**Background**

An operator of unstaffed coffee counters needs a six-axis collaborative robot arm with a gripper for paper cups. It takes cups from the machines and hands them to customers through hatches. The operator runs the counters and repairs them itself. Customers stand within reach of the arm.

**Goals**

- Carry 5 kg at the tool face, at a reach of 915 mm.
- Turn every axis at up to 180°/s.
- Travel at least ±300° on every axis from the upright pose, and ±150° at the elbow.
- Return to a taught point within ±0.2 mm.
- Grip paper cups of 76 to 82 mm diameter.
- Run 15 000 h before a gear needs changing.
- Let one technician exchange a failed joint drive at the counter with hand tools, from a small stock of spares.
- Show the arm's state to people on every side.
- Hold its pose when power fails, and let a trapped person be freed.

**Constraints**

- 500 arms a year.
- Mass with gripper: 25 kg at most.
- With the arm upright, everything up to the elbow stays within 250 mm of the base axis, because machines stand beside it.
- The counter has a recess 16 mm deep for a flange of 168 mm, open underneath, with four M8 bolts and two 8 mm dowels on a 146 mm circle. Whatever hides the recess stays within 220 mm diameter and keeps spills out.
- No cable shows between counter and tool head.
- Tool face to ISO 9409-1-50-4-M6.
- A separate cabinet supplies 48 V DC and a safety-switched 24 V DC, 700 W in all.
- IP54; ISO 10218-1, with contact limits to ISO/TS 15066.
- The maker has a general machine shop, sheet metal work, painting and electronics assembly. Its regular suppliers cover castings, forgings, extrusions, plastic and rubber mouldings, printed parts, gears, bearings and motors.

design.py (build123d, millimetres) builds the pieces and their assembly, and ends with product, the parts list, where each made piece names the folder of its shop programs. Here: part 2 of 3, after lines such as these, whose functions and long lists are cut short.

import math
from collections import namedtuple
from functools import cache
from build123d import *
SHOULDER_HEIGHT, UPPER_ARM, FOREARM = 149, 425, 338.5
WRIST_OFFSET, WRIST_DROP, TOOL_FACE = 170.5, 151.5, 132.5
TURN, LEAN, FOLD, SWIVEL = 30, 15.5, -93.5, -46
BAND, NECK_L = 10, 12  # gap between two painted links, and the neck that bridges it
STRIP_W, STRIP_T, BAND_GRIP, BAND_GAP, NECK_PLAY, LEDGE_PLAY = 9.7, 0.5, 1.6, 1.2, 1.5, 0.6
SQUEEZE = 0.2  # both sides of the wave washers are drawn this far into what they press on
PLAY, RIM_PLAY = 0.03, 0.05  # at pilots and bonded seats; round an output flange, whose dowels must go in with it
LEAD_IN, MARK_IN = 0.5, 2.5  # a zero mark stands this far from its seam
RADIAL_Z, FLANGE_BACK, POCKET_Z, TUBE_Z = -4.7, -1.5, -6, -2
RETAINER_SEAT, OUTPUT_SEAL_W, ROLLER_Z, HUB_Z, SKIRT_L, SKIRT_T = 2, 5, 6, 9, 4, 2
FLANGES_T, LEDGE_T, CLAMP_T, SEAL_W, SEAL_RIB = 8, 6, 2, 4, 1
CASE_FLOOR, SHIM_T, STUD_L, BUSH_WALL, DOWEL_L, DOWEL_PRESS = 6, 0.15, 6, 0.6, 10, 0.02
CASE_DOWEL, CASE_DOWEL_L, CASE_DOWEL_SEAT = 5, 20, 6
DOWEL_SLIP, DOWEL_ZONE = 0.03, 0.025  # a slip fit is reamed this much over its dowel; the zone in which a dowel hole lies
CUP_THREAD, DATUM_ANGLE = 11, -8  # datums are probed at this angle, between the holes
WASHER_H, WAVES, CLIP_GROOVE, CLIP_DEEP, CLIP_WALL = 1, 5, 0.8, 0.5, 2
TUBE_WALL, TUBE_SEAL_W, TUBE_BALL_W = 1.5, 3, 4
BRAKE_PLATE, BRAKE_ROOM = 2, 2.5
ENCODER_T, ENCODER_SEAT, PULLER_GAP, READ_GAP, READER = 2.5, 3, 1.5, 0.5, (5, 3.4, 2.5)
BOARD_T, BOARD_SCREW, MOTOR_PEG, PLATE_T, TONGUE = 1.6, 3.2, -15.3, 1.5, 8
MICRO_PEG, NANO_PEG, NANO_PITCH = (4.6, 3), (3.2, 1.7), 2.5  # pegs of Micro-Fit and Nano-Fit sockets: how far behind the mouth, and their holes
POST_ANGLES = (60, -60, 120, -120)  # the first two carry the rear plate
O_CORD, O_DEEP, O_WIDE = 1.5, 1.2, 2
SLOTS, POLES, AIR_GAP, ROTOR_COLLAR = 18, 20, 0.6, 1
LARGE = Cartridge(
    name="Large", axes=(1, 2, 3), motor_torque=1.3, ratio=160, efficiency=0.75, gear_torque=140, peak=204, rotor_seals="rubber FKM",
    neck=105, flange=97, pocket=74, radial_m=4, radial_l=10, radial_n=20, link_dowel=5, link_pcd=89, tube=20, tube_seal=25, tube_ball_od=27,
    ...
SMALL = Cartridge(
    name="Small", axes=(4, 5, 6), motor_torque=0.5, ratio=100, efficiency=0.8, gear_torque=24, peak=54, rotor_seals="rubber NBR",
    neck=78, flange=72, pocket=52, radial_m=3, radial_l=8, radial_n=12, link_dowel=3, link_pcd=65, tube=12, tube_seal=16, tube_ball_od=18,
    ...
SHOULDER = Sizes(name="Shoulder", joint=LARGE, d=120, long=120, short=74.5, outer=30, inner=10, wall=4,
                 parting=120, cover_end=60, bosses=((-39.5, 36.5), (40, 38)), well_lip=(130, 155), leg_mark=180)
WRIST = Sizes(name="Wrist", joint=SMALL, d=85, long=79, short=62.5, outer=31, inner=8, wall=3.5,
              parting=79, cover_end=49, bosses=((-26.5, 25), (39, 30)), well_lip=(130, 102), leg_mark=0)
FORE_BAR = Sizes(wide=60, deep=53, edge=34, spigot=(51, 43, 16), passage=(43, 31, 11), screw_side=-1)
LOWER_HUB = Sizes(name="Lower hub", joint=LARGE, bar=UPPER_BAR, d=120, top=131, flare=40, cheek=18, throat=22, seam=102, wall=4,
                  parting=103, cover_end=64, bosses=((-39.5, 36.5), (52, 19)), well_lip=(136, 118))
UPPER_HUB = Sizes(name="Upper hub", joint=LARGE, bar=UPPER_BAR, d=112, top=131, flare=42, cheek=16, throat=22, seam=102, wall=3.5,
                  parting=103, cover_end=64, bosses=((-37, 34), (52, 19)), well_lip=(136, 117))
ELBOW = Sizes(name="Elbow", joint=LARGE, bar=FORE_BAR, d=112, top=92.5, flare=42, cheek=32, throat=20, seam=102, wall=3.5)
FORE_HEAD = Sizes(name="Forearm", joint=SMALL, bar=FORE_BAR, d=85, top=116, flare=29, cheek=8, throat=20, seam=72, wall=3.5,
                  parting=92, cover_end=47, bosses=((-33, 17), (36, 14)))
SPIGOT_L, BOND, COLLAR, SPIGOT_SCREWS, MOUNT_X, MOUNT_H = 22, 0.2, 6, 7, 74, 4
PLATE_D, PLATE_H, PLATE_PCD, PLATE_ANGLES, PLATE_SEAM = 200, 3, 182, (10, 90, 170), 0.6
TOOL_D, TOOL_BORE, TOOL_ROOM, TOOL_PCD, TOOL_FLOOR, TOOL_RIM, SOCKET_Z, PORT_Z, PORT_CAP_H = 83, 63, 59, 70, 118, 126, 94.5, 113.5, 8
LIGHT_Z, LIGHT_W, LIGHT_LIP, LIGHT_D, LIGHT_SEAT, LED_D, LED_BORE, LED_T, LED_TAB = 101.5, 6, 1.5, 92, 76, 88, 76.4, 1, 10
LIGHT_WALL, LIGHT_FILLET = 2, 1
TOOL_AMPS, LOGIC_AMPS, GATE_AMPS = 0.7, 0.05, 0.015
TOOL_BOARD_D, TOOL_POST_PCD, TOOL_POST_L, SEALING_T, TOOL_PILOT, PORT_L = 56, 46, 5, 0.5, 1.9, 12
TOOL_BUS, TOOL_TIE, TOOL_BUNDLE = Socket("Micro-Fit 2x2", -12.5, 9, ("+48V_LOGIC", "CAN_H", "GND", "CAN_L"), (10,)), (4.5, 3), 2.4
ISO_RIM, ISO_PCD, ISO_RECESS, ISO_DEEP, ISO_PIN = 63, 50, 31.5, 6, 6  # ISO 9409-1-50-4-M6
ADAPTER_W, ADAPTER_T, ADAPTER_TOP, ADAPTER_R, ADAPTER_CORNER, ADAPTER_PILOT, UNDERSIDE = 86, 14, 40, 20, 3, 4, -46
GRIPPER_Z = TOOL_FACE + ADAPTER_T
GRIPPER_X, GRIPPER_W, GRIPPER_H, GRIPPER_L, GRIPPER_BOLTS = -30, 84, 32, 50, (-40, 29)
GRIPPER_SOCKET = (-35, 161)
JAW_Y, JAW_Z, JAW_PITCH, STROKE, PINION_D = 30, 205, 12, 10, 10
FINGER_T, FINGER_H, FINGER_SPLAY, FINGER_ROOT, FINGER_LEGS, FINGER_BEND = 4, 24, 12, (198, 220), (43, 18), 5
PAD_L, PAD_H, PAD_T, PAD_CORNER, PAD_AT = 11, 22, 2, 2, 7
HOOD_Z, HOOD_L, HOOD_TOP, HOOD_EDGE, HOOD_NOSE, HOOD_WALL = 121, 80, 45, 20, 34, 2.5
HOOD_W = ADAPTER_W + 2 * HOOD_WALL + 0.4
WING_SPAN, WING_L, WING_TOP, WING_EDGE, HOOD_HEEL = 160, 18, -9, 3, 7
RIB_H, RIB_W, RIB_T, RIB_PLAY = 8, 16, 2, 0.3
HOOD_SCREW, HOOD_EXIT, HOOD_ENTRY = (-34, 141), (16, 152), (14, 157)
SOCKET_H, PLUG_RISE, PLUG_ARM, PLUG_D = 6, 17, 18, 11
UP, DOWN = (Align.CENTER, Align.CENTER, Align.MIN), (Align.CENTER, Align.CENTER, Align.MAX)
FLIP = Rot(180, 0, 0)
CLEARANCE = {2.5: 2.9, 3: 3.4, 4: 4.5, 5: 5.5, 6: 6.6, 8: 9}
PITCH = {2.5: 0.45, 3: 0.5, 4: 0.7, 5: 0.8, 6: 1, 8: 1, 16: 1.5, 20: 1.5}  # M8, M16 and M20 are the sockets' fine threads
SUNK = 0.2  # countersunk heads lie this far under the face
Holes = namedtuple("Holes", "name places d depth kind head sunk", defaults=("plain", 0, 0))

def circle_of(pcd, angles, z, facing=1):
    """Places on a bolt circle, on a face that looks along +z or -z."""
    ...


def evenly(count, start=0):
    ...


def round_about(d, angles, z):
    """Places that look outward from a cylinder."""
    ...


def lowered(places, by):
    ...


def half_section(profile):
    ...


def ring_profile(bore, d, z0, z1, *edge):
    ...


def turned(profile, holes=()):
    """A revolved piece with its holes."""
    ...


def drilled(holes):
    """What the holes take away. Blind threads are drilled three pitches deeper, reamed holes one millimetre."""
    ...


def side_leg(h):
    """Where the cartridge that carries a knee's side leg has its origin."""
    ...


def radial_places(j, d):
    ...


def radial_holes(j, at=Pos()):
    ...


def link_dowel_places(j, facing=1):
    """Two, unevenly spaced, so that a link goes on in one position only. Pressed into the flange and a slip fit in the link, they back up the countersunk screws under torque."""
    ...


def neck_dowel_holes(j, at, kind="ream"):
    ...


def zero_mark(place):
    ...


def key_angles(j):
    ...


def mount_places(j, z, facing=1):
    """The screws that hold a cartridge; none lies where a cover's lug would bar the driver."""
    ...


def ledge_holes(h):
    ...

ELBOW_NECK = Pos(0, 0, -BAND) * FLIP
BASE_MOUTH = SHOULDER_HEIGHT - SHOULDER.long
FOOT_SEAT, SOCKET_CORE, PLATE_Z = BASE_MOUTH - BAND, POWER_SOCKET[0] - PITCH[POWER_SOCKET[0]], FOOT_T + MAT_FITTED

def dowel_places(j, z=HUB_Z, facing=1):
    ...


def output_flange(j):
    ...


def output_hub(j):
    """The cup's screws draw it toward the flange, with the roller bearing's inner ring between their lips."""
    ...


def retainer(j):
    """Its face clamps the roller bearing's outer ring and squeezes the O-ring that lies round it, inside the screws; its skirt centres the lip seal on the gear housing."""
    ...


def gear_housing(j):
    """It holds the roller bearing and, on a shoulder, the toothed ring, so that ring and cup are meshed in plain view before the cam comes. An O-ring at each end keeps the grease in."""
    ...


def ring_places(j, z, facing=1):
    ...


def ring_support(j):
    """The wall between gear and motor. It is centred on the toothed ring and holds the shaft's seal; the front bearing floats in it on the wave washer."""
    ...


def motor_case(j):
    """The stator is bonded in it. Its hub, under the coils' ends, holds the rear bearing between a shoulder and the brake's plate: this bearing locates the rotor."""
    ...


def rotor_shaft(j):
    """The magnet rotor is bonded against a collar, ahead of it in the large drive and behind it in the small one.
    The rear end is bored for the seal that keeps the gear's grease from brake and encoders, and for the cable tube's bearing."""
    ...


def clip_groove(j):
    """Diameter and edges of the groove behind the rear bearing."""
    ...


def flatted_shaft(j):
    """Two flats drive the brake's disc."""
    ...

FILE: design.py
def cable_tube(j):
    """Ground all over. Its nose is sealed in the output flange and its seat pressed in the hub; it centres the cup, keeps the wires off the rotor shaft, and brings the output's angle back to the board."""
    nose, seat, body, ring, hub_end = j.tube - 0.1, j.tube + 0.04, j.tube - 0.01, j.tube - 0.98, j.cup_z - 1
    return [(j.tube_bore, TUBE_Z, 0.3), (nose, TUBE_Z, 0.3), (nose, HUB_Z), (seat, HUB_Z + 1), (seat, hub_end), (body, hub_end), (body, j.track_z, 0.2),
            (ring, j.track_z), (ring, j.tube_end, 0.3), (j.tube_bore, j.tube_end, 0.3)], []


def clamp_ring(j, thickness=CLAMP_T):
    with BuildPart() as ring:
        with BuildSketch():
            Circle(j.boss / 2)
            Circle(j.tube / 2 + 0.25, mode=Mode.SUBTRACT)
            with PolarLocations(j.cup_pcd / 2, j.cup_n):
                Circle(CLEARANCE[j.cup_m] / 2, mode=Mode.SUBTRACT)
        extrude(amount=thickness)
    return ring.part


def rear_plate(j):
    """A bridge over the board; each bus section is tied under one of its tongues."""
    posts = [tuple(p.position)[:2] for p in circle_of(j.post_pcd, POST_ANGLES[:2], 0)]
    with BuildPart() as plate:
        with BuildSketch():
            with Locations((posts[0][0], 0)):
                SlotCenterToCenter(2 * posts[0][1], 8, rotation=90)
            with Locations(*posts):
                Circle(CLEARANCE[3] / 2, mode=Mode.SUBTRACT)
            with Locations(*[(j.tie_x, y) for y in (-j.lane, 0)]):
                with Locations((2.5, 0)):
                    Rectangle(TONGUE, 2.5, align=(Align.MAX, Align.CENTER))
                    SlotOverall(4.5, 2, rotation=90)
        extrude(amount=PLATE_T)
    return plate.part


def make_large_output_flange():
    return turned(*output_flange(LARGE))


def make_large_output_hub():
    return turned(*output_hub(LARGE))


def make_large_retainer():
    return turned(*retainer(LARGE))


def make_large_gear_housing():
    return turned(*gear_housing(LARGE))


def make_large_ring_support():
    return turned(*ring_support(LARGE))


def make_large_motor_case():
    return turned(*motor_case(LARGE))


def make_large_rotor_shaft():
    return flatted_shaft(LARGE)


def make_large_cable_tube():
    return turned(*cable_tube(LARGE))


def make_large_clamp_ring():
    return clamp_ring(LARGE)


def make_large_rear_plate():
    return rear_plate(LARGE)


def make_small_output_flange():
    return turned(*output_flange(SMALL))


def make_small_output_hub():
    return turned(*output_hub(SMALL))


def make_small_retainer():
    return turned(*retainer(SMALL))


def make_small_gear_housing():
    return turned(*gear_housing(SMALL))


def make_small_ring_support():
    return turned(*ring_support(SMALL))


def make_small_motor_case():
    return turned(*motor_case(SMALL))


def make_small_rotor_shaft():
    return flatted_shaft(SMALL)


def make_small_cable_tube():
    return turned(*cable_tube(SMALL))


def make_small_clamp_ring():
    return clamp_ring(SMALL)


def make_small_rear_plate():
    return rear_plate(SMALL)


# ================================================================ bought pieces of a cartridge
def make_roller_outer(j):
    """The vee is the rollers' track; the seam of the split ring shows outside."""
    p, h, mid, edge, seam = j.roller_pitch + 0.5, j.roller * 0.707, j.roller_w / 2, 0.05 * j.roller_w, 0.02 * j.roller_w
    return turned([(p, 0), (j.roller_od, 0, edge), (j.roller_od, mid - seam), (j.roller_od - 0.8, mid - seam), (j.roller_od - 0.8, mid + seam), (j.roller_od, mid + seam),
                   (j.roller_od, j.roller_w, edge), (p, j.roller_w), (p, mid + h), (p + 2 * h, mid), (p, mid - h)])


def make_roller_inner(j):
    # The row of crossed rollers is one ridge on this ring
    p, h, mid, edge = j.roller_pitch, j.roller * 0.707, j.roller_w / 2, 0.05 * j.roller_w
    return turned([(j.roller_d, 0, edge), (p - 0.5, 0), (p - 0.5, mid - h), (p, mid - h), (p + 2 * h, mid), (p, mid + h), (p - 0.5, mid + h),
                   (p - 0.5, j.roller_w), (j.roller_d, j.roller_w, edge)])


def make_circular_spline(j):
    return turned(ring_profile(1.002 * j.pitch_d, j.ring, j.ring_z, j.ring_end, 0.4), [Holes("", ring_places(j, j.ring_end), CLEARANCE[j.ring_m], j.ring_w)])


def make_flexspline(j):
    # The cup's teeth (320 large, 200 small) and the ring's (two more) are drawn as plain faces
    d, t, z = 0.993 * j.pitch_d, 0.012 * j.pitch_d, j.cup_z
    return turned([(j.tube, z), (j.boss, z), (j.boss, z + t / 2), (d - 8 * t, z + t / 2), (d - t, z + 4 * t), (d - t, j.ring_z - t), (d, j.ring_z), (d, j.ring_end - 0.5),
                   (d - 3 * t, j.ring_end - 0.5), (d - 3 * t, z + 4.5 * t), (d - 9 * t, z + 1.5 * t), (j.boss, z + 1.5 * t), (j.boss, z + j.boss_t), (j.tube, z + j.boss_t)],
                  [Holes("", circle_of(j.cup_pcd, evenly(j.cup_n), z, -1), CLEARANCE[j.cup_m], j.boss_t)])


def make_friction_shim(j):
    """Its diamond grit bites into cup and hub, so that the cup's screws hold three times the load."""
    return clamp_ring(j, SHIM_T)


def make_wave_generator(j):
    # Hollow cam with its thin bearing; it is oval by a few tenths and drawn round
    d, track, ball, back = 0.95 * j.pitch_d, 0.82 * j.pitch_d, 0.07 * j.pitch_d, j.ring_end - 0.5
    with BuildPart() as cam:
        add(turned([(j.shaft_bore, j.ring_z), (d, j.ring_z, 0.3), (d, back), (j.journal + PLAY, back), (j.journal + PLAY, j.shaft_z), (j.shaft_bore, j.shaft_z)],
                   [Holes("", circle_of(j.cam_pcd, evenly(j.cam_n), j.ring_z, -1), CLEARANCE[3], j.ring_w)]))
        revolve(half_section(ring_profile(track - 0.8 * ball, track + 0.8 * ball, j.ring_z, j.ring_z + j.ring_w / 2)), Axis.Z, mode=Mode.SUBTRACT)
        with Locations(*circle_of(track, evenly(23), j.ring_z + 1)):
            Cylinder(ball / 2, ball, align=UP)
    return cam.part


def make_stator(j):
    """Lamination stack with the mouths of its 18 slots."""
    with BuildPart() as stator:
        revolve(half_section(ring_profile(j.air, j.stator, 0, j.stack)), Axis.Z)
        with PolarLocations(j.air / 2, SLOTS):
            Box(2.4, 1.2, j.stack, align=UP, mode=Mode.SUBTRACT)
    return stator.part


def make_windings(j):
    """The coils' ends on both sides of the stack."""
    bore, d = j.air + 2.6, j.stator - 2 * j.rim
    with BuildPart() as windings:
        for root, tip in ((0, -j.coil), (j.stack, j.stack + j.coil)):
            revolve(half_section([(bore, root), (d, root), (d, tip, 0.3 * j.coil), (bore, tip, 0.3 * j.coil)]), Axis.Z)
            with Locations(*circle_of(2 * j.coil_r, evenly(SLOTS), tip)):
                Box(12, 0.5 + j.stator / 150, 1.5 * j.coil, mode=Mode.SUBTRACT)
    return windings.part


def make_magnet_rotor(j):
    d = j.air - 2 * AIR_GAP
    with BuildPart() as rotor:
        revolve(half_section(ring_profile(j.rotor_bore, d, -j.overhang, j.stack + j.overhang)), Axis.Z)
        with Locations(*circle_of(d, evenly(POLES), -j.overhang)):
            Box(0.55 * (d - j.rotor_bore), 0.5, j.stack + 2 * j.overhang, align=UP, mode=Mode.SUBTRACT)
    return rotor.part


def ball_track(bore, od, wide, play=0):
    # The row of balls is one ridge on the inner ring, in a groove of the outer
    d, ball, mid = (bore + od) / 2 + play, (od - bore) / 4, wide / 2
    return [(d, wide, 0.3), (d, mid + ball / 2), (d + ball, mid + ball / 4), (d + ball, mid - ball / 4), (d, mid - ball / 2), (d, 0, 0.3)]


def make_ball_outer(bore, od, wide):
    return turned([(od, 0, 0.3), (od, wide, 0.3), *ball_track(bore, od, wide, 0.1)])


def make_ball_inner(bore, od, wide):
    return turned([(bore, 0, 0.3), (bore, wide, 0.3), *ball_track(bore, od, wide)])


def make_wave_washer(j):
    """It presses on the front bearing's outer ring, and preloads the rotor's bearings with 38 N (large) or 18 N (small)."""
    rise = WASHER_H + 2 * SQUEEZE - j.washer_t

    def rim(d):
        return Edge.make_spline([(Rot(0, 0, a) * Pos(d / 2, 0, j.washer_z - SQUEEZE + rise / 2 * (1 + math.cos(math.radians(WAVES * a))))).position for a in evenly(12 * WAVES)], periodic=True)

    with BuildPart() as washer:
        extrude(Face.make_surface_from_curves(rim(j.washer_bore), rim(j.ball_od - 0.3)), amount=j.washer_t, dir=(0, 0, 1))
    return washer.part


def make_retaining_ring(j):
    # Its one turn is drawn as an open ring
    groove, front, back = clip_groove(j)
    with BuildPart() as ring:
        revolve(half_section(ring_profile(groove, groove + 2 * CLIP_WALL, front, back - 0.05)), Axis.Z, 355)
    return ring.part


def lip_seal(shaft, bore, z, wide):
    slim = min((bore - shaft) / 7, 1)
    case, root, lip = bore - 2.4 * slim, z + 1.2 * slim, z + wide - 0.5
    return turned([(shaft + 2 * slim, z), (bore, z, 0.3), (bore, z + wide, 0.4), (case, z + wide), (case, root), (shaft + 3.4 * slim, root),
                   (shaft + 2.4 * slim, lip), (shaft + slim, lip), (shaft, lip - 0.7), (shaft, lip - 1.1)])


def make_output_seal(j):
    return lip_seal(j.lip, j.lip + 10, 0, OUTPUT_SEAL_W)


def make_shaft_seal(j):
    return lip_seal(j.journal, j.journal + 7, 0, SEAL_W)


def make_tube_seal(j):
    return lip_seal(j.tube, j.tube_seal, 0, TUBE_SEAL_W)


def make_o_ring(bore):
    with BuildPart() as ring:
        Torus(bore / 2 + O_CORD / 2, O_CORD / 2)
    return ring.part


def brake_holes(j):
    return Holes("", circle_of(j.brake_pcd, evenly(3, 30), j.brake_end), CLEARANCE[j.brake_m], j.brake_l)


def make_brake(j):
    """Friction plate, room for the disc, and behind that the spring-loaded armature and the magnet with its coil."""
    mouth, bore, disc, plate = j.ball_od - 2.5, j.encoder_seat + 4, j.brake_pcd - 5, j.brake_z + BRAKE_PLATE
    return turned([(mouth, j.brake_z), (j.brake, j.brake_z, 0.3), (j.brake, j.brake_end, 0.3), (bore, j.brake_end),
                   (bore, plate + BRAKE_ROOM), (disc, plate + BRAKE_ROOM), (disc, plate), (mouth, plate)], [brake_holes(j)])


def make_brake_disc(j):
    with BuildPart() as disc:
        with BuildSketch(Plane.XY.offset(j.brake_z + BRAKE_PLATE + 0.1)):
            Circle(j.brake_pcd / 2 - 3)
            with BuildSketch(mode=Mode.SUBTRACT):
                Circle(j.brake_seat / 2 + 0.05)
                Rectangle(j.flats + 0.1, j.brake, mode=Mode.INTERSECT)
        extrude(amount=BRAKE_ROOM - 0.2)
    return disc.part


def make_motor_encoder_ring(j):
    """It gives the joint's fine position. It is pressed to a shoulder, and a puller draws it off over the output's ring."""
    hub = j.encoder_seat + 3
    return turned([(j.encoder_seat, j.encoder_z, 0.3), (hub, j.encoder_z), (hub, j.track_z), (j.encoder, j.track_z), (j.encoder, j.tube_end), (j.encoder_seat, j.tube_end)])


def make_output_encoder_ring(j):
    """It tells which of its turns the rotor is in. It is pressed to the tube's shoulder, with room for a puller under it."""
    return turned(ring_profile(j.tube - 1, j.out_encoder, j.track_z, j.tube_end))


def make_edge_bush(j):
    """It snaps into the board's middle, where the wires bend into the cable tube; its slit looks away from them."""
    hole, bore, top = j.board_hole - 0.1, j.board_hole - 2 * BUSH_WALL, BOARD_T + 0.8
    with BuildPart() as bush:
        revolve(half_section([(bore, -1), (hole - 0.4, -1), (hole + 0.9, 0), (hole, 0), (hole, BOARD_T), (hole + 1.8, BOARD_T), (hole + 1.8, top), (bore, top, 0.6)]).rotate(Axis.Z, 195), Axis.Z, 330)
    return bush.part


def reader_spots(j):
    """Over the tracks of the rotor's ring and of the output's."""
    return [(0, side * (d / 2 - 1.5)) for side, d in ((1, j.encoder), (-1, j.out_encoder))]


def make_encoder_reader():
    with BuildPart() as reader:
        Box(*READER, align=DOWN)
    return reader.part


# ================================================================ standard parts
def screw(m, length, head, key, deep):
    """head: its profile from the shank up to the axis; key, deep: its hexagon socket."""
    with BuildPart() as piece:
        revolve(half_section([(0, -length), (m, -length, 0.12 * m), *head]), Axis.Z)
        with BuildSketch(Plane.XY.offset(head[-1][1])):
            RegularPolygon(key / 2, 6, major_radius=False)
        extrude(amount=-deep, mode=Mode.SUBTRACT)
    return piece.part


@cache
def make_cap_screw(m, length):
    d, key = {2.5: (4.5, 2), 3: (5.5, 2.5), 4: (7, 3), 5: (8.5, 4), 6: (10, 5)}[m]
    return screw(m, length, [(m, 0), (d, 0), (d, m, 0.1 * m), (0, m)], key, 0.55 * m)


@cache
def make_sunk_screw(m, length):
    return screw(m, length, [(m, -0.62 * m), (2.24 * m, 0), (0, 0)], {3: 2, 4: 2.5}[m], 0.44 * m)


@cache
def make_button_screw(m, length):
    return screw(m, length, [(m, 0), (1.9 * m, 0), (1.9 * m, 0.08 * m), (1.72 * m, 0.22 * m), (0.76 * m, 0.55 * m), (0, 0.55 * m)], {3: 1.9, 4: 2.5}[m], 0.35 * m)


def make_dowel(d, length):
    return turned([(0, 0), (d, 0, 0.1 * d), (d, length, 0.1 * d), (0, length)])


@cache
def make_standoff(length):
    with BuildPart() as post:
        with BuildSketch():
            RegularPolygon(2.75, 6, major_radius=False, rotation=30)
        extrude(amount=length)
        Cylinder(1.5, STUD_L, align=DOWN)
        with Locations((0, 0, length)):
            Hole(1.5, min(length - 1, STUD_L))
    return post.part


def make_sealing_ring():
    return turned(ring_profile(3.2, 5.6, 0, SEALING_T))


def make_tie_mount():
    with BuildPart() as mount:
        Box(12, 12, 1, align=UP)
        Box(7, 4, MOUNT_H, align=UP)
        with Locations((0, 0, 1)):
            Box(4, 4, 1.8, align=UP, mode=Mode.SUBTRACT)
    return mount.part


# ================================================================ tool head
TOOL_NECK = Pos(0, 0, WRIST.long) * FLIP  # the J6 cartridge, seen from the tool head
TOOL_BACK, SOCKET_SEAT = WRIST.long + BAND, TOOL_D / 2 - 0.5
TOOL_ANGLES = evenly(8, 22.5)


def socket_seat(z):
    return [Holes("socket seat", round_about(TOOL_D, [0], z), 10.2, 0.5, "dimple"),
            Holes("socket thread", round_about(2 * SOCKET_SEAT, [0], z), 8, PORT_L + 0.5, "tap through")]


TOOL_BODY_PROFILE = [(SMALL.flange, TOOL_BACK - NECK_L, LEAD_IN), (SMALL.neck, TOOL_BACK - NECK_L, LEAD_IN), (SMALL.neck, TOOL_BACK), (TOOL_D, TOOL_BACK, 0.3),
                     (TOOL_D, LIGHT_Z - LIGHT_LIP), (LED_D + 0.2, LIGHT_Z - LIGHT_LIP), (LED_D + 0.2, LIGHT_Z, 0.3), (TOOL_BORE, LIGHT_Z, 0.3),
                     (TOOL_BORE, LIGHT_Z - TOOL_PILOT - 0.2), (TOOL_ROOM, LIGHT_Z - TOOL_PILOT - 0.2), (TOOL_ROOM, TOOL_BACK, 0.3), (SMALL.flange, TOOL_BACK)]
TOOL_BODY_HOLES = [Holes("flange threads", circle_of(TOOL_PCD, TOOL_ANGLES, LIGHT_Z), 3, 7, "tap"),
                   Holes("dowel hole", circle_of(TOOL_PCD, [90], LIGHT_Z), SMALL.link_dowel, DOWEL_L / 2, "ream"),
                   radial_holes(SMALL, TOOL_NECK), neck_dowel_holes(SMALL, TOOL_NECK), zero_mark(round_about(TOOL_D, [90], TOOL_BACK + MARK_IN)[0])]
TOOL_FLANGE_PROFILE = [(0, TOOL_FLOOR), (TOOL_ROOM, TOOL_FLOOR), (TOOL_ROOM, LIGHT_Z - TOOL_PILOT), (TOOL_BORE - PLAY, LIGHT_Z - TOOL_PILOT, 0.3), (TOOL_BORE - PLAY, LIGHT_Z),
                       (LIGHT_SEAT, LIGHT_Z, 0.3), (LIGHT_SEAT, LIGHT_Z + LIGHT_W), (TOOL_D, LIGHT_Z + LIGHT_W, 0.3), (TOOL_D, TOOL_RIM, 1), (ISO_RIM - PLAY, TOOL_RIM),
                       (ISO_RIM - PLAY, TOOL_FACE, LEAD_IN), (ISO_RECESS, TOOL_FACE, LEAD_IN), (ISO_RECESS, TOOL_FACE - ISO_DEEP), (0, TOOL_FACE - ISO_DEEP)]
TOOL_FLANGE_HOLES = [Holes("flange screws", circle_of(TOOL_PCD, TOOL_ANGLES, TOOL_RIM), CLEARANCE[3], TOOL_RIM - LIGHT_Z, "counterbore", 6, 6),
                     Holes("tool threads", circle_of(ISO_PCD, evenly(4, 45), TOOL_FACE), 6, 9, "tap"),
                     Holes("pin hole", circle_of(ISO_PCD, [0], TOOL_FACE), ISO_PIN, 6.5, "ream"),
                     Holes("post threads", circle_of(TOOL_POST_PCD, evenly(2, 90), TOOL_FLOOR, -1), 3, STUD_L + 1, "tap"),
                     Holes("dowel hole", circle_of(TOOL_PCD, [90], LIGHT_Z, -1), SMALL.link_dowel + DOWEL_SLIP, DOWEL_L / 2 + 0.5, "ream")]
TAB_NOTCH, TAB_DEEP, TAB_END = LED_TAB + 2, 2, 21
TOOL_BOARD_Z = TOOL_FLOOR - TOOL_POST_L


def make_tool_body():
    return turned(TOOL_BODY_PROFILE, TOOL_BODY_HOLES + socket_seat(SOCKET_Z))


def make_tool_flange():
    with BuildPart() as flange:
        add(turned(TOOL_FLANGE_PROFILE, TOOL_FLANGE_HOLES + socket_seat(PORT_Z)))
        with Locations((-TOOL_PCD / 2, 0, LIGHT_Z + TAB_DEEP)):  # the LED board's tab passes here
            Box(20, TAB_NOTCH, 5, align=DOWN, mode=Mode.SUBTRACT)
    return flange.part


def make_diffuser():
    """A channel over the LEDs; a step holds their board against the tool body, to whose lip its rim is sealed."""
    front, bore = LIGHT_Z + LIGHT_W, LIGHT_SEAT + 0.3
    roof = front - LIGHT_WALL
    with BuildPart() as diffuser:
        revolve(half_section([(LED_D + 0.4, LIGHT_Z - LIGHT_LIP), (LIGHT_D, LIGHT_Z - LIGHT_LIP), (LIGHT_D - 0.3, front, 1.2), (bore, front), (bore, roof), (LED_D - 1.3, roof),
                              (LED_D - 1.1, LIGHT_Z + LED_T), (LED_D + 0.4, LIGHT_Z + LED_T)]), Axis.Z)
        fillet(diffuser.edges().filter_by_position(Axis.Z, roof - 0.1, roof + 0.1).sort_by(SortBy.LENGTH)[-1], LIGHT_FILLET)
    return diffuser.part


def make_led_board():
    with BuildPart() as board:
        with BuildSketch():
            Circle(LED_D / 2)
            Circle(LED_BORE / 2, mode=Mode.SUBTRACT)
            with Locations((-TAB_END, 0)):
                Rectangle(LIGHT_SEAT / 2 + 2 - TAB_END, LED_TAB, align=(Align.MAX, Align.CENTER))
        extrude(amount=LED_T)
    return board.part

def round_board(d, hole, pcd, angles, pegs=()):
    """pegs: x, y and diameter of the holes where the sockets' locating pegs snap in, or a cable tie passes."""
    return turned(ring_profile(hole, d, 0, BOARD_T), [Holes("", circle_of(pcd, angles, BOARD_T), BOARD_SCREW, BOARD_T), *(Holes("", [Pos(x, y, BOARD_T)], peg, BOARD_T) for x, y, peg in pegs)])


def socket_pegs(s, side=1):
    if s.kind.startswith("Nano-Fit"):
        span = NANO_PITCH * (int(s.kind[-1]) - 1)
        return [(s.mouth - NANO_PEG[0], side * s.y + end * span / 2, NANO_PEG[1]) for end in (1, -1)]
    return [(s.mouth - MICRO_PEG[0], side * s.y, MICRO_PEG[1])] if s.kind.startswith("Micro-Fit") else []


def bus_pegs(j):
    return [peg for s in j.sockets.values() for side in (1, -1) for peg in socket_pegs(s, side)]


def make_large_drive_board():
    return round_board(LARGE.board, LARGE.board_hole, LARGE.post_pcd, POST_ANGLES, bus_pegs(LARGE))


def make_small_drive_board():
    return round_board(SMALL.board, SMALL.board_hole, SMALL.post_pcd, POST_ANGLES, [*bus_pegs(SMALL), (MOTOR_PEG, 0, MICRO_PEG[1])])


def make_tool_board():
    return round_board(TOOL_BOARD_D, 0, TOOL_POST_PCD, evenly(2, 90), [*socket_pegs(TOOL_BUS), *((TOOL_TIE[0], TOOL_BUS.y + side * TOOL_TIE[1], 3) for side in (1, -1))])


def make_tool_socket():
    """M8 A-coded socket to IEC 61076-2-104."""
    return turned([(0, -PORT_L), (8, -PORT_L, LEAD_IN), (8, 0), (10, 0), (10, SOCKET_H, 0.3), (8, SOCKET_H), (8, 1), (0, 1)])


def make_port_cap():
    """It closes the port for a second tool socket."""
    return screw(8, STUD_L, [(8, 0), (10, 0), (10, 1.5), (8.5, 1.5), (8.5, PORT_CAP_H, LEAD_IN), (0, PORT_CAP_H)], 4, 3)


def make_plug_ring():
    return turned([(6, -4), (8, -4, 0.4), (8, 0), (10.5, 0, 0.4), (10.5, 8, 0.4), (6, 8)])


def make_angled_plug():
    with BuildPart() as plug:
        revolve(half_section([(0, -4), (6, -4), (6, 8), (PLUG_D + 1, 8, 0.6), (PLUG_D + 1, PLUG_RISE + 6, 1.2), (0, PLUG_RISE + 6)]), Axis.Z)
        with Locations(Pos(0, 0, PLUG_RISE) * Rot(0, 90, 0)):
            Cone(PLUG_D / 2 - 1, 3.2, PLUG_ARM, align=UP)
    return plug.part


# ================================================================ gripper
GRIPPER_BOLT_PLACES = [Pos(GRIPPER_BOLTS[0], side * GRIPPER_BOLTS[1], TOOL_FACE) * FLIP for side in (1, -1)]


def hood_screw_places(width):
    return [Pos(HOOD_SCREW[0], side * width / 2, HOOD_SCREW[1]) * Rot(-90 * side, 0, 0) for side in (1, -1)]


ADAPTER_HOLES = [Holes("flange screws", circle_of(ISO_PCD, evenly(4, 45), GRIPPER_Z), CLEARANCE[6], ADAPTER_T, "counterbore", 11, 9),
                 Holes("gripper screws", GRIPPER_BOLT_PLACES, CLEARANCE[5], ADAPTER_T),
                 Holes("pin hole", circle_of(ISO_PCD, [0], TOOL_FACE, -1), ISO_PIN, 6, "ream"),
                 Holes("hood threads", hood_screw_places(ADAPTER_W), 3, 6.5, "tap")]


def make_adapter():
    with BuildPart() as plate:
        with BuildSketch(Plane.XY.offset(TOOL_FACE)) as outline:
            with Locations((UNDERSIDE, 0)):
                Rectangle(ADAPTER_TOP - UNDERSIDE, ADAPTER_W, align=(Align.MIN, Align.CENTER))
            fillet(outline.vertices().group_by(Axis.X)[-1], ADAPTER_R)
            fillet(outline.vertices().group_by(Axis.X)[0], ADAPTER_CORNER)
        extrude(amount=ADAPTER_T)
        revolve(half_section([(0, TOOL_FACE - ADAPTER_PILOT), (ISO_RECESS - PLAY, TOOL_FACE - ADAPTER_PILOT, LEAD_IN), (ISO_RECESS - PLAY, TOOL_FACE), (0, TOOL_FACE)]), Axis.Z)
        add(drilled(ADAPTER_HOLES), mode=Mode.SUBTRACT)
    return plate.part


GRIPPER_FRONT = GRIPPER_Z + GRIPPER_L
GRIPPER_PORT = Pos(GRIPPER_SOCKET[0], -GRIPPER_W / 2, GRIPPER_SOCKET[1]) * Rot(90, 0, 0)


def jaw_guide(play):
    """Section of the T-slot in which both jaws run."""
    with BuildSketch(Plane.XZ) as section:
        with Locations((0, GRIPPER_FRONT - 8)):
            Rectangle(22 + play, 6 + play)
            Rectangle(12 + play, 10, align=(Align.CENTER, Align.MIN))
    return section.sketch


def make_gripper():
    with BuildPart() as body:
        with Locations((GRIPPER_X, 0, GRIPPER_Z)):
            Box(GRIPPER_H, GRIPPER_W, GRIPPER_L, align=UP)
        chamfer(body.edges().filter_by(Axis.Z), 1.5)
        extrude(Pos(GRIPPER_X) * jaw_guide(0.1), GRIPPER_W / 2, both=True, mode=Mode.SUBTRACT)
        add(drilled([Holes("", lowered(GRIPPER_BOLT_PLACES, ADAPTER_T), 5, 9), Holes("", [GRIPPER_PORT], 8, 5), Holes("", [Pos(GRIPPER_X, 0, GRIPPER_FRONT)], 5.1, 20)]), mode=Mode.SUBTRACT)
    return body.part


def make_gripper_pinion():
    return turned([(0, GRIPPER_FRONT - 20), (5, GRIPPER_FRONT - 20), (5, GRIPPER_FRONT - 11), (PINION_D - 0.2, GRIPPER_FRONT - 11), (PINION_D - 0.2, GRIPPER_FRONT - 5), (0, GRIPPER_FRONT - 5)])


def jaw_places(y):
    return [Pos(x, y, JAW_Z) * Rot(-90, 0, 0) for x in (JAW_PITCH / 2, -JAW_PITCH / 2)]


def make_jaw():
    """A slide with its rack; the pinion lies between the two racks."""
    with BuildPart() as jaw:
        extrude(Pos(0, JAW_Y) * jaw_guide(0), 14, dir=(0, -1, 0))
        with Locations((0, JAW_Y, GRIPPER_FRONT + 0.5)):
            Box(FINGER_H, 14, 15, align=(Align.CENTER, Align.MAX, Align.MIN))
        with Locations((PINION_D / 2, JAW_Y, GRIPPER_FRONT - 8)):
            Box(6, JAW_Y + STROKE, 6, align=(Align.MIN, Align.MAX, Align.CENTER))
        add(drilled([Holes("", jaw_places(JAW_Y), 4, 9)]), mode=Mode.SUBTRACT)
    return jaw.part


def splayed(length, side):
    """A stretch of a finger's leg: outward to the vee's apex, or with side -1 back in to the tip."""
    return Vector(0, side * math.sin(math.radians(FINGER_SPLAY)), math.cos(math.radians(FINGER_SPLAY))) * length


FINGER_KNEE = Vector(0, JAW_Y + FINGER_T / 2, FINGER_ROOT[1])
FINGER_APEX = FINGER_KNEE + splayed(FINGER_LEGS[0], 1)
FINGER_TIP = FINGER_APEX + splayed(FINGER_LEGS[1], -1)
PAD_PLACES = [Pos(FINGER_APEX - splayed(side * PAD_AT, side)) * Rot(90 - side * FINGER_SPLAY, 0, 0) * Pos(0, 0, FINGER_T / 2) for side in (1, -1)]


def make_finger():
    """A strip bent to a shallow vee; the two vees cradle a cup of 76 to 82. Shut, the pads touch a circle of 72; open, they let 89 in between their tips."""
    with BuildPart() as finger:
        with BuildLine(Plane.YZ) as middle:
            FilletPolyline((FINGER_KNEE.Y, FINGER_ROOT[0]), *((p.Y, p.Z) for p in (FINGER_KNEE, FINGER_APEX, FINGER_TIP)), radius=FINGER_BEND + FINGER_T / 2)
        with BuildSketch(Plane.XY.offset(FINGER_ROOT[0])):
            with Locations((0, FINGER_KNEE.Y)):
                Rectangle(FINGER_H, FINGER_T)
        sweep(path=middle.wire())
        add(drilled([Holes("", jaw_places(JAW_Y + FINGER_T), CLEARANCE[4], FINGER_T)]), mode=Mode.SUBTRACT)
    return finger.part


def make_finger_pad():
    with BuildPart() as pad:
        with BuildSketch():
            RectangleRounded(PAD_H, PAD_L, PAD_CORNER)
        extrude(amount=PAD_T)
    return pad.part


def hood_body(wall):
    """The hood's outer form; with wall, its room, which is open behind and below."""
    front, out = HOOD_Z + HOOD_L - wall, 2 * wall
    with BuildPart() as body:
        with Locations((HOOD_TOP - wall, 0, front)):
            Box(HOOD_TOP - UNDERSIDE + out, HOOD_W - 2 * wall, HOOD_L + out, align=(Align.MAX, Align.CENTER, Align.MAX))
        fillet(body.edges().filter_by(Axis.Y).group_by(Axis.X)[-1].sort_by(Axis.Z)[-1], HOOD_NOSE - wall)
        rim = body.faces().sort_by(Axis.X)[0].edges() + body.faces().sort_by(Axis.Z)[0].edges()
        fillet([e for f in body.faces().filter_by(Axis.Y) for e in f.edges() if e not in rim], HOOD_EDGE - wall)
        with BuildSketch(Plane.YZ.offset(WING_TOP - wall)):
            with Locations((0, front)):
                RectangleRounded(WING_SPAN - 2 * wall, WING_L - 2 * wall, WING_EDGE - wall, align=(Align.CENTER, Align.MAX))
        extrude(amount=UNDERSIDE - WING_TOP - out)
    return body.part


def make_hood():
    with BuildPart() as hood:
        add(hood_body(0))
        add(hood_body(HOOD_WALL), mode=Mode.SUBTRACT)
        fillet(hood.edges().filter_by(Axis.Y).group_by(Axis.X)[0].group_by(Axis.Z)[0], HOOD_HEEL)
        with Locations(*[(HOOD_TOP - HOOD_WALL, 0, z) for z in (TOOL_FACE - RIB_PLAY - RIB_T, GRIPPER_Z + RIB_PLAY)]):  # ribs astride the adapter keep it from tipping
            Box(RIB_H, RIB_W, RIB_T, align=(Align.MAX, Align.CENTER, Align.MIN))
        with Locations((WING_TOP - HOOD_WALL, 0, GRIPPER_FRONT)):  # window for the jaws
            Box(40, GRIPPER_W + 6, 10, align=(Align.MAX, Align.CENTER, Align.MIN), mode=Mode.SUBTRACT)
        with BuildSketch(Plane.XZ.offset(HOOD_W / 2)):  # notch for the plug, slot for its lead
            with Locations((GRIPPER_SOCKET[0] - 10, GRIPPER_SOCKET[1])):
                SlotCenterToCenter(20, 14)
            with Locations(HOOD_EXIT):
                SlotOverall(16, 9)
        extrude(amount=-HOOD_WALL, mode=Mode.SUBTRACT)
        with BuildSketch(Plane.YZ.offset(HOOD_TOP)):  # the lead's way in
            with Locations(HOOD_ENTRY):
                SlotOverall(16, 9, rotation=90)
        extrude(amount=-2 * HOOD_WALL, mode=Mode.SUBTRACT)
        add(drilled([Holes("", hood_screw_places(HOOD_W), CLEARANCE[3], HOOD_WALL)]), mode=Mode.SUBTRACT)
    return hood.part


# ================================================================ places
def frame(origin, x_dir, z_dir):
    return Location(Plane(origin, x_dir=x_dir, z_dir=z_dir))


BASE = Rot(0, 0, -TURN)
ARM = Pos(0, SHOULDER.short + BAND, SHOULDER_HEIGHT) * Rot(0, LEAN, 0)
FORE = ARM * Pos(0, -BAND, UPPER_ARM) * Rot(0, FOLD, 0)
WRIST_CENTRE = Pos((FORE * Pos(0, WRIST_OFFSET - SHOULDER.short, FOREARM)).position)
ELBOW_AT = FORE * frame((0, 0, 0), (0, 0, 1), (0, -1, 0))
CASE = {  # the housing side of each cartridge
    1: frame((0, 0, BASE_MOUTH), (0, 1, 0), (0, 0, 1)),
    2: ARM * frame((0, 0, 0), (0, 0, 1), (0, 1, 0)),
    3: ARM * frame((0, 0, UPPER_ARM), (0, 0, -1), (0, 1, 0)),
    4: ELBOW_AT * Pos(FOREARM, 0, ELBOW.top - FORE_HEAD.top) * Rot(0, 0, 180),
    5: WRIST_CENTRE * frame((0, 0, -WRIST.long), (0, -1, 0), (0, 0, 1)),
    6: WRIST_CENTRE * Pos(0, 0, -WRIST_DROP) * Rot(0, 0, SWIVEL) * frame((-WRIST.long, 0, 0), (0, 0, 1), (1, 0, 0))}
TOOL = CASE[6] * TOOL_NECK
OUTPUT = {1: BASE * Pos(0, 0, BASE_MOUTH), 2: CASE[1] * side_leg(SHOULDER), 3: ELBOW_AT * ELBOW_NECK,
          4: CASE[5] * side_leg(WRIST), 5: CASE[6] * side_leg(WRIST), 6: CASE[6]}
HOUSING = {1: SHOULDER, 2: LOWER_HUB, 3: UPPER_HUB, 4: FORE_HEAD, 5: WRIST, 6: WRIST}
TIE_MOUNTS = {k: CASE[k] * Pos(MOUNT_X, 0, z) * FLIP for k, z in (  # in the arms, just behind the covers
    (2, LOWER_HUB.top - LOWER_HUB.wall), (3, UPPER_HUB.top - UPPER_HUB.wall), (4, FORE_HEAD.top - (FORE_BAR.deep - FORE_BAR.passage[1]) / 2))}
JAWS = [TOOL * Pos(GRIPPER_X) * Rot(0, 0, a) for a in evenly(2)]
HALVES = [BASE * Pos(0, 0, PLATE_Z), BASE * Pos(0, 0, PLATE_Z + PLATE_H) * FLIP]


@cache
def seats(j):
    """For each piece of a cartridge: what carries it, and its places."""
    here, rollers, motor, balls = [Pos()], [Pos(0, 0, ROLLER_Z)], [Pos(0, 0, j.stack_z)], [Pos(0, 0, j.front_z), Pos(0, 0, j.rear_z)]
    return {
        **dict.fromkeys(("gear housing", "retainer", "output seal", "ring support", "circular spline", "motor case", "wave washer", "brake"), ("case", here)),
        **dict.fromkeys(("output flange", "output hub", "cable tube", "flexspline", "output encoder ring", "slide strip"), ("output", here)),
        **dict.fromkeys(("rotor shaft", "wave generator", "retaining ring", "brake disc", "motor encoder ring"), ("rotor", here)),
        "stator": ("case", motor), "windings": ("case", motor), "magnet rotor": ("rotor", motor),
        "roller outer ring": ("case", rollers), "roller inner ring": ("output", rollers),
        "bearing outer ring": ("case", balls), "bearing inner ring": ("rotor", balls),
        "tube bearing outer ring": ("rotor", [Pos(0, 0, j.tube_ball_z)]), "tube bearing inner ring": ("output", [Pos(0, 0, j.tube_ball_z)]),
        "shaft seal": ("case", [Pos(0, 0, j.ring_end + SEAL_W) * FLIP]),
        "tube seal": ("rotor", [Pos(0, 0, j.tube_seal_z + TUBE_SEAL_W) * FLIP]),
        "O-ring": ("case", [Pos(0, 0, j.split - O_DEEP / 2)]), "retainer O-ring": ("case", [Pos(0, 0, ROLLER_Z + O_DEEP / 2)]),
        "drive board": ("case", [Pos(0, 0, j.board_z)]),
        "encoder reader": ("case", [Pos(x, y, j.board_z) for x, y in reader_spots(j)]),
        "edge bush": ("case", [Pos(0, 0, j.board_z)]),
        "rear plate": ("case", [Pos(0, 0, j.plate_z)]),
        "board post": ("case", circle_of(j.post_pcd, POST_ANGLES, j.back)),
        "plate post": ("case", circle_of(j.post_pcd, POST_ANGLES[:2], j.board_top)),
        "board screw": ("case", circle_of(j.post_pcd, POST_ANGLES[:2], j.plate_z + PLATE_T) + circle_of(j.post_pcd, POST_ANGLES[2:], j.board_top)),
        "retainer screw": ("case", retainer(j)[1][0].places),
        "ring screw": ("case", ring_places(j, j.ring_end)),
        "case screw": ("case", circle_of(j.mount_pcd, key_angles(j), j.ledge_z)),  # their heads clock the cartridge in the ledge
        "brake screw": ("case", brake_holes(j).places),
        "mounting screw": ("case", mount_places(j, j.ledge_z + LEDGE_T)),
        "case dowel": ("case", circle_of(j.mount_pcd, j.case_dowels, j.split - CASE_DOWEL_SEAT)),
        "cam screw": ("rotor", circle_of(j.cam_pcd, evenly(j.cam_n), j.ring_z, -1)),
        "friction shim": ("output", [Pos(0, 0, j.cup_z - SHIM_T)]),
        "clamp ring": ("output", [Pos(0, 0, j.cup_z + j.boss_t)]),
        "cup screw": ("output", circle_of(j.cup_pcd, evenly(j.cup_n), j.cup_z + j.boss_t + CLAMP_T)),
        "hub dowel": ("output", lowered(dowel_places(j), DOWEL_L / 2)),
        "link dowel": ("output", lowered(link_dowel_places(j), DOWEL_L / 2)),
        "joining screw": ("output", lowered(radial_places(j, j.neck), SUNK))}


def fitted(j, role, piece):
    """The copies of one piece in the three cartridges of a size."""
    carrier, places = seats(j)[role]
    return [(OUTPUT if carrier == "output" else CASE)[k] * place * piece for k in j.axes for place in places]


def placed(at, places, piece):
    return [at * place * piece for place in places]


# ================================================================ bodies, order and wiring
LINKS = ["base", "shoulder", "upper arm", "forearm", "wrist 1", "wrist 2", "tool"]


def names(k, role):
    """The copies of a cartridge's piece in joint k."""
    j = HOUSING[k].joint
    count = len(seats(j)[role][1])
    return numbered(f"{j.name} {role}", count, j.axes.index(k) * count)


def numbered(name, count, after=0):
    return [f"{name}-{after + n + 1}" for n in range(count)]


def carried(k, carrier):
    return [name for role, seat in seats(HOUSING[k].joint).items() if seat[0] == carrier for name in names(k, role)]


def lid(k):
    """Gasket, cover and cover screws of joint k."""
    name, n = HOUSING[k].name, 2 if k == 6 else 1
    return [f"{name} gasket-{n}", f"{name} cover-{n}", *numbered("Cover screw", 4, 4 * (k - 1))]


def point(at, x=0, y=0, z=0):
    return [round(v, 3) for v in (at * Pos(x, y, z)).position]


def way(at, x=0, y=0, z=0):
    return [round(v, 6) for v in (at * Pos(x, y, z)).position - at.position]


def put(copies, direction, travel=40):
    return {"put": [copies] if isinstance(copies, str) else copies, "from": direction, "travel": travel}


def group(name, first, *steps):
    return {"group": name, "steps": [{"put": [first]}, *steps]}


def cartridge_steps(k):
    """A drive is built on the bench. Cup and toothed ring are meshed and greased in the gear end; the motor's cam is then eased into the cup while its shaft is turned
    by the flats, and only after that come the brake, the encoders and the board."""
    ahead, behind = way(CASE[k], z=-1), way(CASE[k], z=1)
    one = lambda role, n=0: names(k, role)[n]
    front = lambda *roles: [put(names(k, role), ahead, 60) for role in roles]
    rear = lambda *roles: [put(names(k, role), behind, 120) for role in roles if names(k, role)]
    rings = lambda bearing, n=0: [one(f"{bearing} outer ring", n), one(f"{bearing} inner ring", n)]
    return [
        group(f"J{k} rotor", one("rotor shaft"), *(rear if HOUSING[k].joint.front_collar else front)("magnet rotor"), put(rings("bearing"), ahead), *rear("tube seal"), put(rings("tube bearing"), behind)),
        group(f"J{k} flange", one("output flange"), *front("link dowel")),
        group(f"J{k} support", one("ring support"), *front("shaft seal"), *rear("wave washer")),
        group(f"J{k} board", one("drive board"), *front("encoder reader"), *rear("edge bush")),
        group(f"J{k} motor", one("motor case"), put([one("stator"), one("windings")], ahead, 60), put(rings("bearing", 1), behind), put(f"@J{k} rotor", ahead, 60), *rear("retaining ring"),
              put(f"@J{k} support", ahead), *front("wave generator", "cam screw")),
        group(f"J{k} drive", one("gear housing"), put(rings("roller"), ahead), *front("retainer O-ring", "retainer", "retainer screw", "output seal"),
              *rear("output hub"), *front("hub dowel"), put(f"@J{k} flange", ahead, 60),
              *rear("cable tube", "friction shim", "flexspline", "clamp ring", "cup screw", "circular spline", "ring screw", "O-ring"), put(f"@J{k} motor", behind, 90), *rear("case dowel", "case screw"),
              put([one("brake"), one("brake disc")], behind), *rear("brake screw", "output encoder ring", "motor encoder ring", "board post"),
              put(f"@J{k} board", behind), put(names(k, "board screw")[2:], behind)),
        group(f"J{k} cover", lid(k)[1], put(lid(k)[0], way(CASE[k], x=0.1, z=-1), 80))]


def mount(k):
    return f"Tie mount-{k - 1}"


def stuck_in(k):
    return {"put": [mount(k)], "path": [way(CASE[k], z=-5), way(CASE[k], x=-MOUNT_X), way(CASE[k], z=40)]}


def drive_in(k):
    return [put(f"@J{k} drive", way(CASE[k], z=-1), 140), put(names(k, "mounting screw"), way(CASE[k], z=1), 130)]


def joined(k, link):
    """The next link meets joint k, and is screwed to its output flange all round."""
    places = seats(HOUSING[k].joint)["joining screw"][1]
    return [put(f"@{link}", way(CASE[k], z=1 if k < 3 else -1), 30), *(put(name, way(OUTPUT[k] * p, z=1), 14) for name, p in zip(names(k, "joining screw"), places))]


BANDS = dict(zip(CASE, ("Shoulder band-1", "Shoulder band-2", "Elbow band-1", *numbered("Wrist band", 3))))


def closed(k):
    """The rear plate goes on its posts over the plugged bus, which is then tied to it."""
    # A band is endless: it waits on the link while that is joined, and is stretched into its place here
    return [{"put": names(k, "slide strip"), "in_place": "wound"}, {"put": [BANDS[k]], "in_place": "opened"},
            *(put(x, way(CASE[k], z=1), 70) for x in (names(k, "plate post"), names(k, "rear plate"), names(k, "board screw")[:2], f"@J{k} cover", lid(k)[2:]))]


def cartridge_joins(k):
    pairs = {"glue": [("stator", "motor case"), ("magnet rotor", "rotor shaft"), ("cable tube", "output flange")],
             "press": [("output seal", "retainer"), ("shaft seal", "ring support"), ("tube seal", "rotor shaft"), ("hub dowel", "output hub"), ("link dowel", "output flange"),
                       ("roller inner ring", "output hub"), ("bearing inner ring", "rotor shaft"), ("tube bearing outer ring", "rotor shaft"), ("cable tube", "output hub"),
                       ("motor encoder ring", "rotor shaft"), ("output encoder ring", "cable tube"), ("case dowel", "gear housing")],
             "snap": [("retaining ring", "rotor shaft"), ("edge bush", "drive board")], "solder": [("encoder reader", "drive board")]}
    return [[name, names(k, b)[0], how] for how, roles in pairs.items() for a, b in roles for name in names(k, a)] + [[*lid(k)[:2], "glue"]]


def cartridge_pieces(j, gear, motor, roller, ball, tube_ball, brake, grams):
    """gear, motor, roller, ball, tube_ball, brake: the names under which these units are sold."""
    def made(role, material, finish):
        return {role: {"folder": f"{j.name} {role}".lower().replace(" ", "_"), "material": material, "finish": finish}}

    def unit(name, material, finish, *roles):
        return {role: {"bought": name, "material": material, "finish": finish, "grams": grams[role]} for role in roles}

    pieces = {
        **made("output flange", "steel C45", "blackened steel"), **made("output hub", "alloy steel 42CrMo4", "blackened steel"),
        **made("retainer", "aluminium 7075-T6", "aluminium"), **made("gear housing", "aluminium 6061-T6", "aluminium"),
        **made("ring support", "aluminium 6061-T6", "aluminium"), **made("motor case", "aluminium 6061-T6", "aluminium"),
        **made("rotor shaft", "steel C45", "blackened steel"), **made("cable tube", "steel C45", "blackened steel"),
        **made("clamp ring", "stainless steel 304", "stainless steel"), **made("rear plate", "aluminium 5052-H32", "aluminium"), **made("drive board", "FR4", "green"),
        **unit(gear, "alloy steel", "bright steel", "circular spline", "flexspline", "wave generator"),
        **unit(motor, "laminated silicon steel", "steel", "stator"), **unit(motor, "copper, potted", "copper", "windings"),
        **unit(motor, "steel ring with neodymium magnets", "nickel", "magnet rotor"),
        **unit(roller, "bearing steel", "ground steel", "roller outer ring", "roller inner ring"),
        **unit(ball, "bearing steel", "ground steel", "bearing outer ring", "bearing inner ring"),
        **unit(tube_ball, "bearing steel", "ground steel", "tube bearing outer ring", "tube bearing inner ring"),
        **unit(brake, "mild steel S235", "zinc steel", "brake"), **unit(brake, "steel with linings", "black linings", "brake disc"),
        **unit(f"absolute magnetic encoder ring {j.encoder}, press-fit bore {j.encoder_seat}", "stainless steel 430", "blackened steel", "motor encoder ring"),
        **unit(f"absolute magnetic encoder ring {j.out_encoder}, press-fit bore {j.tube - 1}", "stainless steel 430", "blackened steel", "output encoder ring"),
        **unit(f"shaft seal {j.lip} x {j.lip + 10} x {OUTPUT_SEAL_W}", "rubber NBR", "black rubber", "output seal"),
        **unit(f"shaft seal {j.journal} x {j.journal + 7} x {SEAL_W}", j.rotor_seals, "black rubber", "shaft seal"),
        **unit(f"shaft seal {j.tube} x {j.tube_seal} x {TUBE_SEAL_W}", j.rotor_seals, "black rubber", "tube seal"),
        **unit(f"wave washer for a bearing of {j.ball_od}, {WAVES} waves, {j.washer_t} thick", "spring steel", "blackened steel", "wave washer"),
        **unit(f"spiral retaining ring for a shaft of {j.journal}, groove {CLIP_GROOVE} wide", "spring steel", "blackened steel", "retaining ring"),
        **unit(f"PTFE guide strip {STRIP_W} x {STRIP_T}, for {j.neck}", "PTFE", "white plastic", "slide strip"),
        **unit(f"diamond-coated friction shim for a cup boss of {j.boss}", "spring steel", "nickel", "friction shim"),
        **unit(f"slit snap bush for a hole of {j.board_hole}, panel {BOARD_T}", "pa66", "white plastic", "edge bush"),
        "encoder reader": {"bought": "magnetic encoder read head, absolute 19 bit, SPI, 3.3 V", "material": "epoxy", "finish": "black plastic", "grams": 0.2},
        "hub dowel": hard_dowel(j.dowel), "link dowel": hard_dowel(j.link_dowel),
        "O-ring": {"bought": f"ORING {j.ring}x{O_CORD}"}, "retainer O-ring": {"bought": f"ORING {j.roller_od}x{O_CORD}"},
        "board post": standoff(j.post_l), "plate post": standoff(j.plate_rise), "board screw": {"bought": "ISO7380 M3x6"},
        "joining screw": {"bought": f"ISO10642 M{j.radial_m}x{j.radial_l}"},
        **{role: {"bought": "ISO4762 M{}x{}".format(*size)} for role, size in cap_screws(j).items()}}
    for role, drawing in (("output flange", output_flange), ("gear housing", gear_housing), ("ring support", ring_support), ("motor case", motor_case), ("rotor shaft", rotor_shaft)):
        pieces[role]["threads"] = tapped(drawing(j)[1])
    for role in ("slide strip", "wave washer", "retaining ring", "edge bush"):
        pieces[role]["flexible"] = True
    return {f"{j.name} {role}": entry for role, entry in pieces.items()}


def cap_screws(j):
    return {"retainer screw": (3, 12), "ring screw": (j.ring_m, j.ring_screw), "case screw": (2.5, 12), "brake screw": (j.brake_m, j.brake_screw),
            "mounting screw": (3, 20), "cam screw": (3, j.cam_screw), "cup screw": (j.cup_m, j.cup_screw)}


def screwed(j, role):
    return fitted(j, role, make_cap_screw(*cap_screws(j)[role]))


def thread(d, at, depth, male=False, pitch=None):
    return {"male": male, "d": d, "pitch": pitch or PITCH[d], "from": point(at), "to": point(at, z=-depth)}


def tapped(holes):
    return [thread(h.d, place, h.depth) for h in holes if h.kind.startswith("tap") for place in h.places]


def pinned(face, pilot, holes, at=Pos()):
    """Dowel holes that go together are reamed in one setting, from a zero on their pilot. face and pilot, the datums: the diameter and z of a point on each."""
    return {"datums": [point(at * Rot(0, 0, DATUM_ANGLE), d / 2, 0, z) for d, z in (face, pilot)],
            "features": [{"at": point(p, z=-h.depth / 2), "size": "H7", "position": DOWEL_ZONE} for h in holes if h.kind.startswith("ream") for p in h.places]}


def neck_tolerances(j, at, *holes):
    return pinned((j.link_pcd, -BAND), (j.flange, RADIAL_Z), [neck_dowel_holes(j, at), *holes], at)


def tolerances():
    j = LARGE
    return {"Foot": neck_tolerances(j, Pos(0, 0, BASE_MOUTH)), "Shoulder housing": neck_tolerances(j, side_leg(SHOULDER), *ledge_holes(SHOULDER)),
            "Elbow": neck_tolerances(j, ELBOW_NECK), "Wrist housing": neck_tolerances(SMALL, side_leg(WRIST)),
            "Tool body": neck_tolerances(SMALL, TOOL_NECK, TOOL_BODY_HOLES[1]), "Tool flange": pinned((TOOL_PCD, LIGHT_Z), (TOOL_BORE - PLAY, LIGHT_Z - TOOL_PILOT / 2), TOOL_FLANGE_HOLES[-1:]),
            **{name: pinned((j.od - 1, j.ledge_z), (j.case, j.ledge_z + LEDGE_T / 2), ledge_holes(h)) for name, h in (("Upper arm", LOWER_HUB), ("Upper hub", UPPER_HUB))},
            "Large gear housing": pinned((j.od - 2, j.split), (j.ring, j.ring_z + j.ring_w / 2), gear_housing(j)[1]),
            "Large ring support": pinned((j.od - 2, j.split), (j.ring, j.split + 1), ring_support(j)[1]),
            "Large motor case": pinned((j.od - 2, j.ledge_z), (j.case - PLAY, j.ledge_z + LEDGE_T / 2), motor_case(j)[1]),
            **{f"{j.name} output flange": pinned((j.lip - 4, ROLLER_Z), (j.flange - RIM_PLAY, RADIAL_Z), output_flange(j)[1]) for j in (LARGE, SMALL)},
            **{f"{j.name} output hub": pinned((j.lip - 2, j.roller_end), (j.roller_d, j.roller_end - 2), output_hub(j)[1]) for j in (LARGE, SMALL)}}


def hard_dowel(d, length=DOWEL_L):
    return {"bought": f"hardened dowel pin {d} m6 x {length}, steel, ISO 8734", "material": "hardened steel, 60 HRC", "finish": "ground steel", "grams": {3: 0.55, 4: 1, 5: 1.5}[d] * length / DOWEL_L}


def standoff(length):
    return {"bought": f"male-female hexagon standoff M3 x {length} + {STUD_L}, 5.5 across flats, brass", "material": "brass", "finish": "brass", "grams": round(0.22 * length, 1),
            "threads": [thread(3, Pos(), STUD_L, True), thread(3, Pos(0, 0, length), min(length - 1, STUD_L))]}


TOOL_PLUG = TOOL * frame((SOCKET_SEAT + SOCKET_H, 0, SOCKET_Z), (0, 0, 1), (1, 0, 0))
GRIPPER_PLUG = TOOL * GRIPPER_PORT


Plug = namedtuple("Plug", "end pins tail")  # tail: the run from the plug to its tie
BusEnd = namedtuple("BusEnd", "plugs tie way")  # way: points onward from the tie
BASE_POWER_PINS = ("+48V", "GND", "GND", "+48V_LOGIC")  # the L coding's two supplies: pin 1 with 3, and 4 with 2
BASE_DATA_PINS = (None, "+24V_SAFE", "GND", "CAN_H", "CAN_L")  # screen, 24 V pair and data pair, to IEC 62026-3

CORE_COLOURS = ("white", "brown", "green", "yellow", "grey", "pink", "blue", "red")  # DIN 47100


def points(at, *spots):
    return [point(at, *spot) for spot in spots]


def on_board(k, ref, **more):
    return {"board": names(k, "drive board")[0], "ref": ref, **more}


def tie(k, y):
    j = HOUSING[k].joint
    return {"tie": names(k, "rear plate")[0], "at": point(CASE[k], j.tie_x, y, j.tie_z), "along": way(CASE[k], x=1), "after": names(k, "board screw")[0]}


def bus_plugs(k, refs, mark, tail):
    return {role: Plug(on_board(k, ref, keyed=f"marker sleeve {mark}"), s.pins, tail(s)) for ref, (role, s) in zip(refs, HOUSING[k].joint.sockets.items())}


def toward_link(k):
    """The bus leaves drive k along the link that houses it."""
    j = HOUSING[k].joint
    return BusEnd(bus_plugs(k, ("J1", "J5"), "IN", lambda s: s.tails[:1]), tie(k, -j.lane), points(CASE[k], (j.tie_x + 9, 4 - j.lane, j.tie_z)))


def down_the_tube(k, end, y=0):
    return points(CASE[k], *((0, y, z) for z in range(round(HOUSING[k].joint.tube_end), end, -20)))


def toward_bore(k):
    """The bus leaves drive k through its cable tube, where the loose wires twist."""
    j = HOUSING[k].joint
    looped = lambda s: [s.tails[1], *points(CASE[k], (j.tie_x, (s.y + 2 * j.lane) / 3, j.tie_z - 1), (j.tie_x + j.lane / 2 + 2, j.lane / 2, j.tie_z))]
    return BusEnd(bus_plugs(k, ("J2", "J6"), "OUT", looped), tie(k, 0), [point(CASE[k], j.tie_x / 3, 0, j.tie_z - 2.5), *down_the_tube(k, -BAND)])


def later(side, step):
    """This end waits, and is plugged once the step is done."""
    return side._replace(plugs={role: plug._replace(end=plug.end | {"after": step}) for role, plug in side.plugs.items()})


def coiled(side, at, radius, z0, z1, angles):
    """The bus goes on in a loose turn round the joint's axis, which winds and unwinds and so takes a share of the twist."""
    return side._replace(way=[*side.way, *(point(at * Rot(0, 0, a), radius, 0, z0 + (z1 - z0) * n / (len(angles) - 1)) for n, a in enumerate(angles))])


def bus_currents(k):
    """Amps on the motor rail, the logic rail and the safe rail, for drive k and all beyond it."""
    drives = [h.joint for n, h in HOUSING.items() if n >= k]
    return max((j.bus_amps for j in drives), default=0), TOOL_AMPS + LOGIC_AMPS * len(drives), sum(j.brake_amps + GATE_AMPS for j in drives)


def bus_wire(net, start, end, gauge, colour, amps):
    return [net, start, end, f"{gauge} PTFE flex {colour}", round(amps, 2)]


def bus(name, after, a, b, k, run, returns=(), **holds):
    """The section of the arm's bus that feeds drive k and all beyond it, with the run and the holds between its two ends' ties. It is finished and tested on the bench."""
    sides, (motors, logic, safe) = {"a": a, "b": b}, bus_currents(k)
    j = LARGE if k in LARGE.axes else SMALL
    thin = "AWG24" if j is LARGE else "AWG26"

    def contacts(key, net):
        return [f"{key} {role}.{n}" for role, plug in sides[key].plugs.items() for n, pin in enumerate(plug.pins, 1) if pin == net]

    def rail(source, net, gauge, colour, amps, most=None):
        spans = list(zip(contacts("a", source) * 3, contacts("b", net)))[:most]
        return [bus_wire(net if source == net else f"{source}>{net}", *span, gauge, colour, amps / len(spans)) for span in spans]

    wires = [*rail("+48V_WRIST" if k == SMALL.axes[0] else "+48V", "+48V", j.bus_wire, "red", motors),
             *rail("+48V_LOGIC", "+48V_LOGIC", thin, "blue", logic), *rail("+24V_SAFE", "+24V_SAFE", thin, "orange", safe),
             *(returns or rail("GND", "GND", "AWG20" if motors else "AWG24", "black", motors + logic + safe, j.returns))]
    pairs = [{"kind": "2x0.05 twisted pair, 120 ohm, unjacketed torsion cable", "d": 1.2, "from": f"a {role}", "to": f"b {role}",
              "cores": [[net, *(str(side.plugs[role].pins.index(net) + 1) for side in (a, b)), colour, 0.05] for net, colour in (("CAN_H", "yellow"), ("CAN_L", "green"))]}
             for role, plug in a.plugs.items() if "CAN_H" in plug.pins]
    plugs = {f"{key} {role}": (plug, f"tie {key}") for key, side in sides.items() for role, plug in side.plugs.items()}
    return {"name": name, "after": after, "ends": {end: plug.end for end, (plug, _) in plugs.items()}, "holds": holds | {"tie a": a.tie, "tie b": b.tie},
            "runs": [*([end, *plug.tail, hold] for end, (plug, hold) in plugs.items()), run], "wires": wires, "cables": pairs}
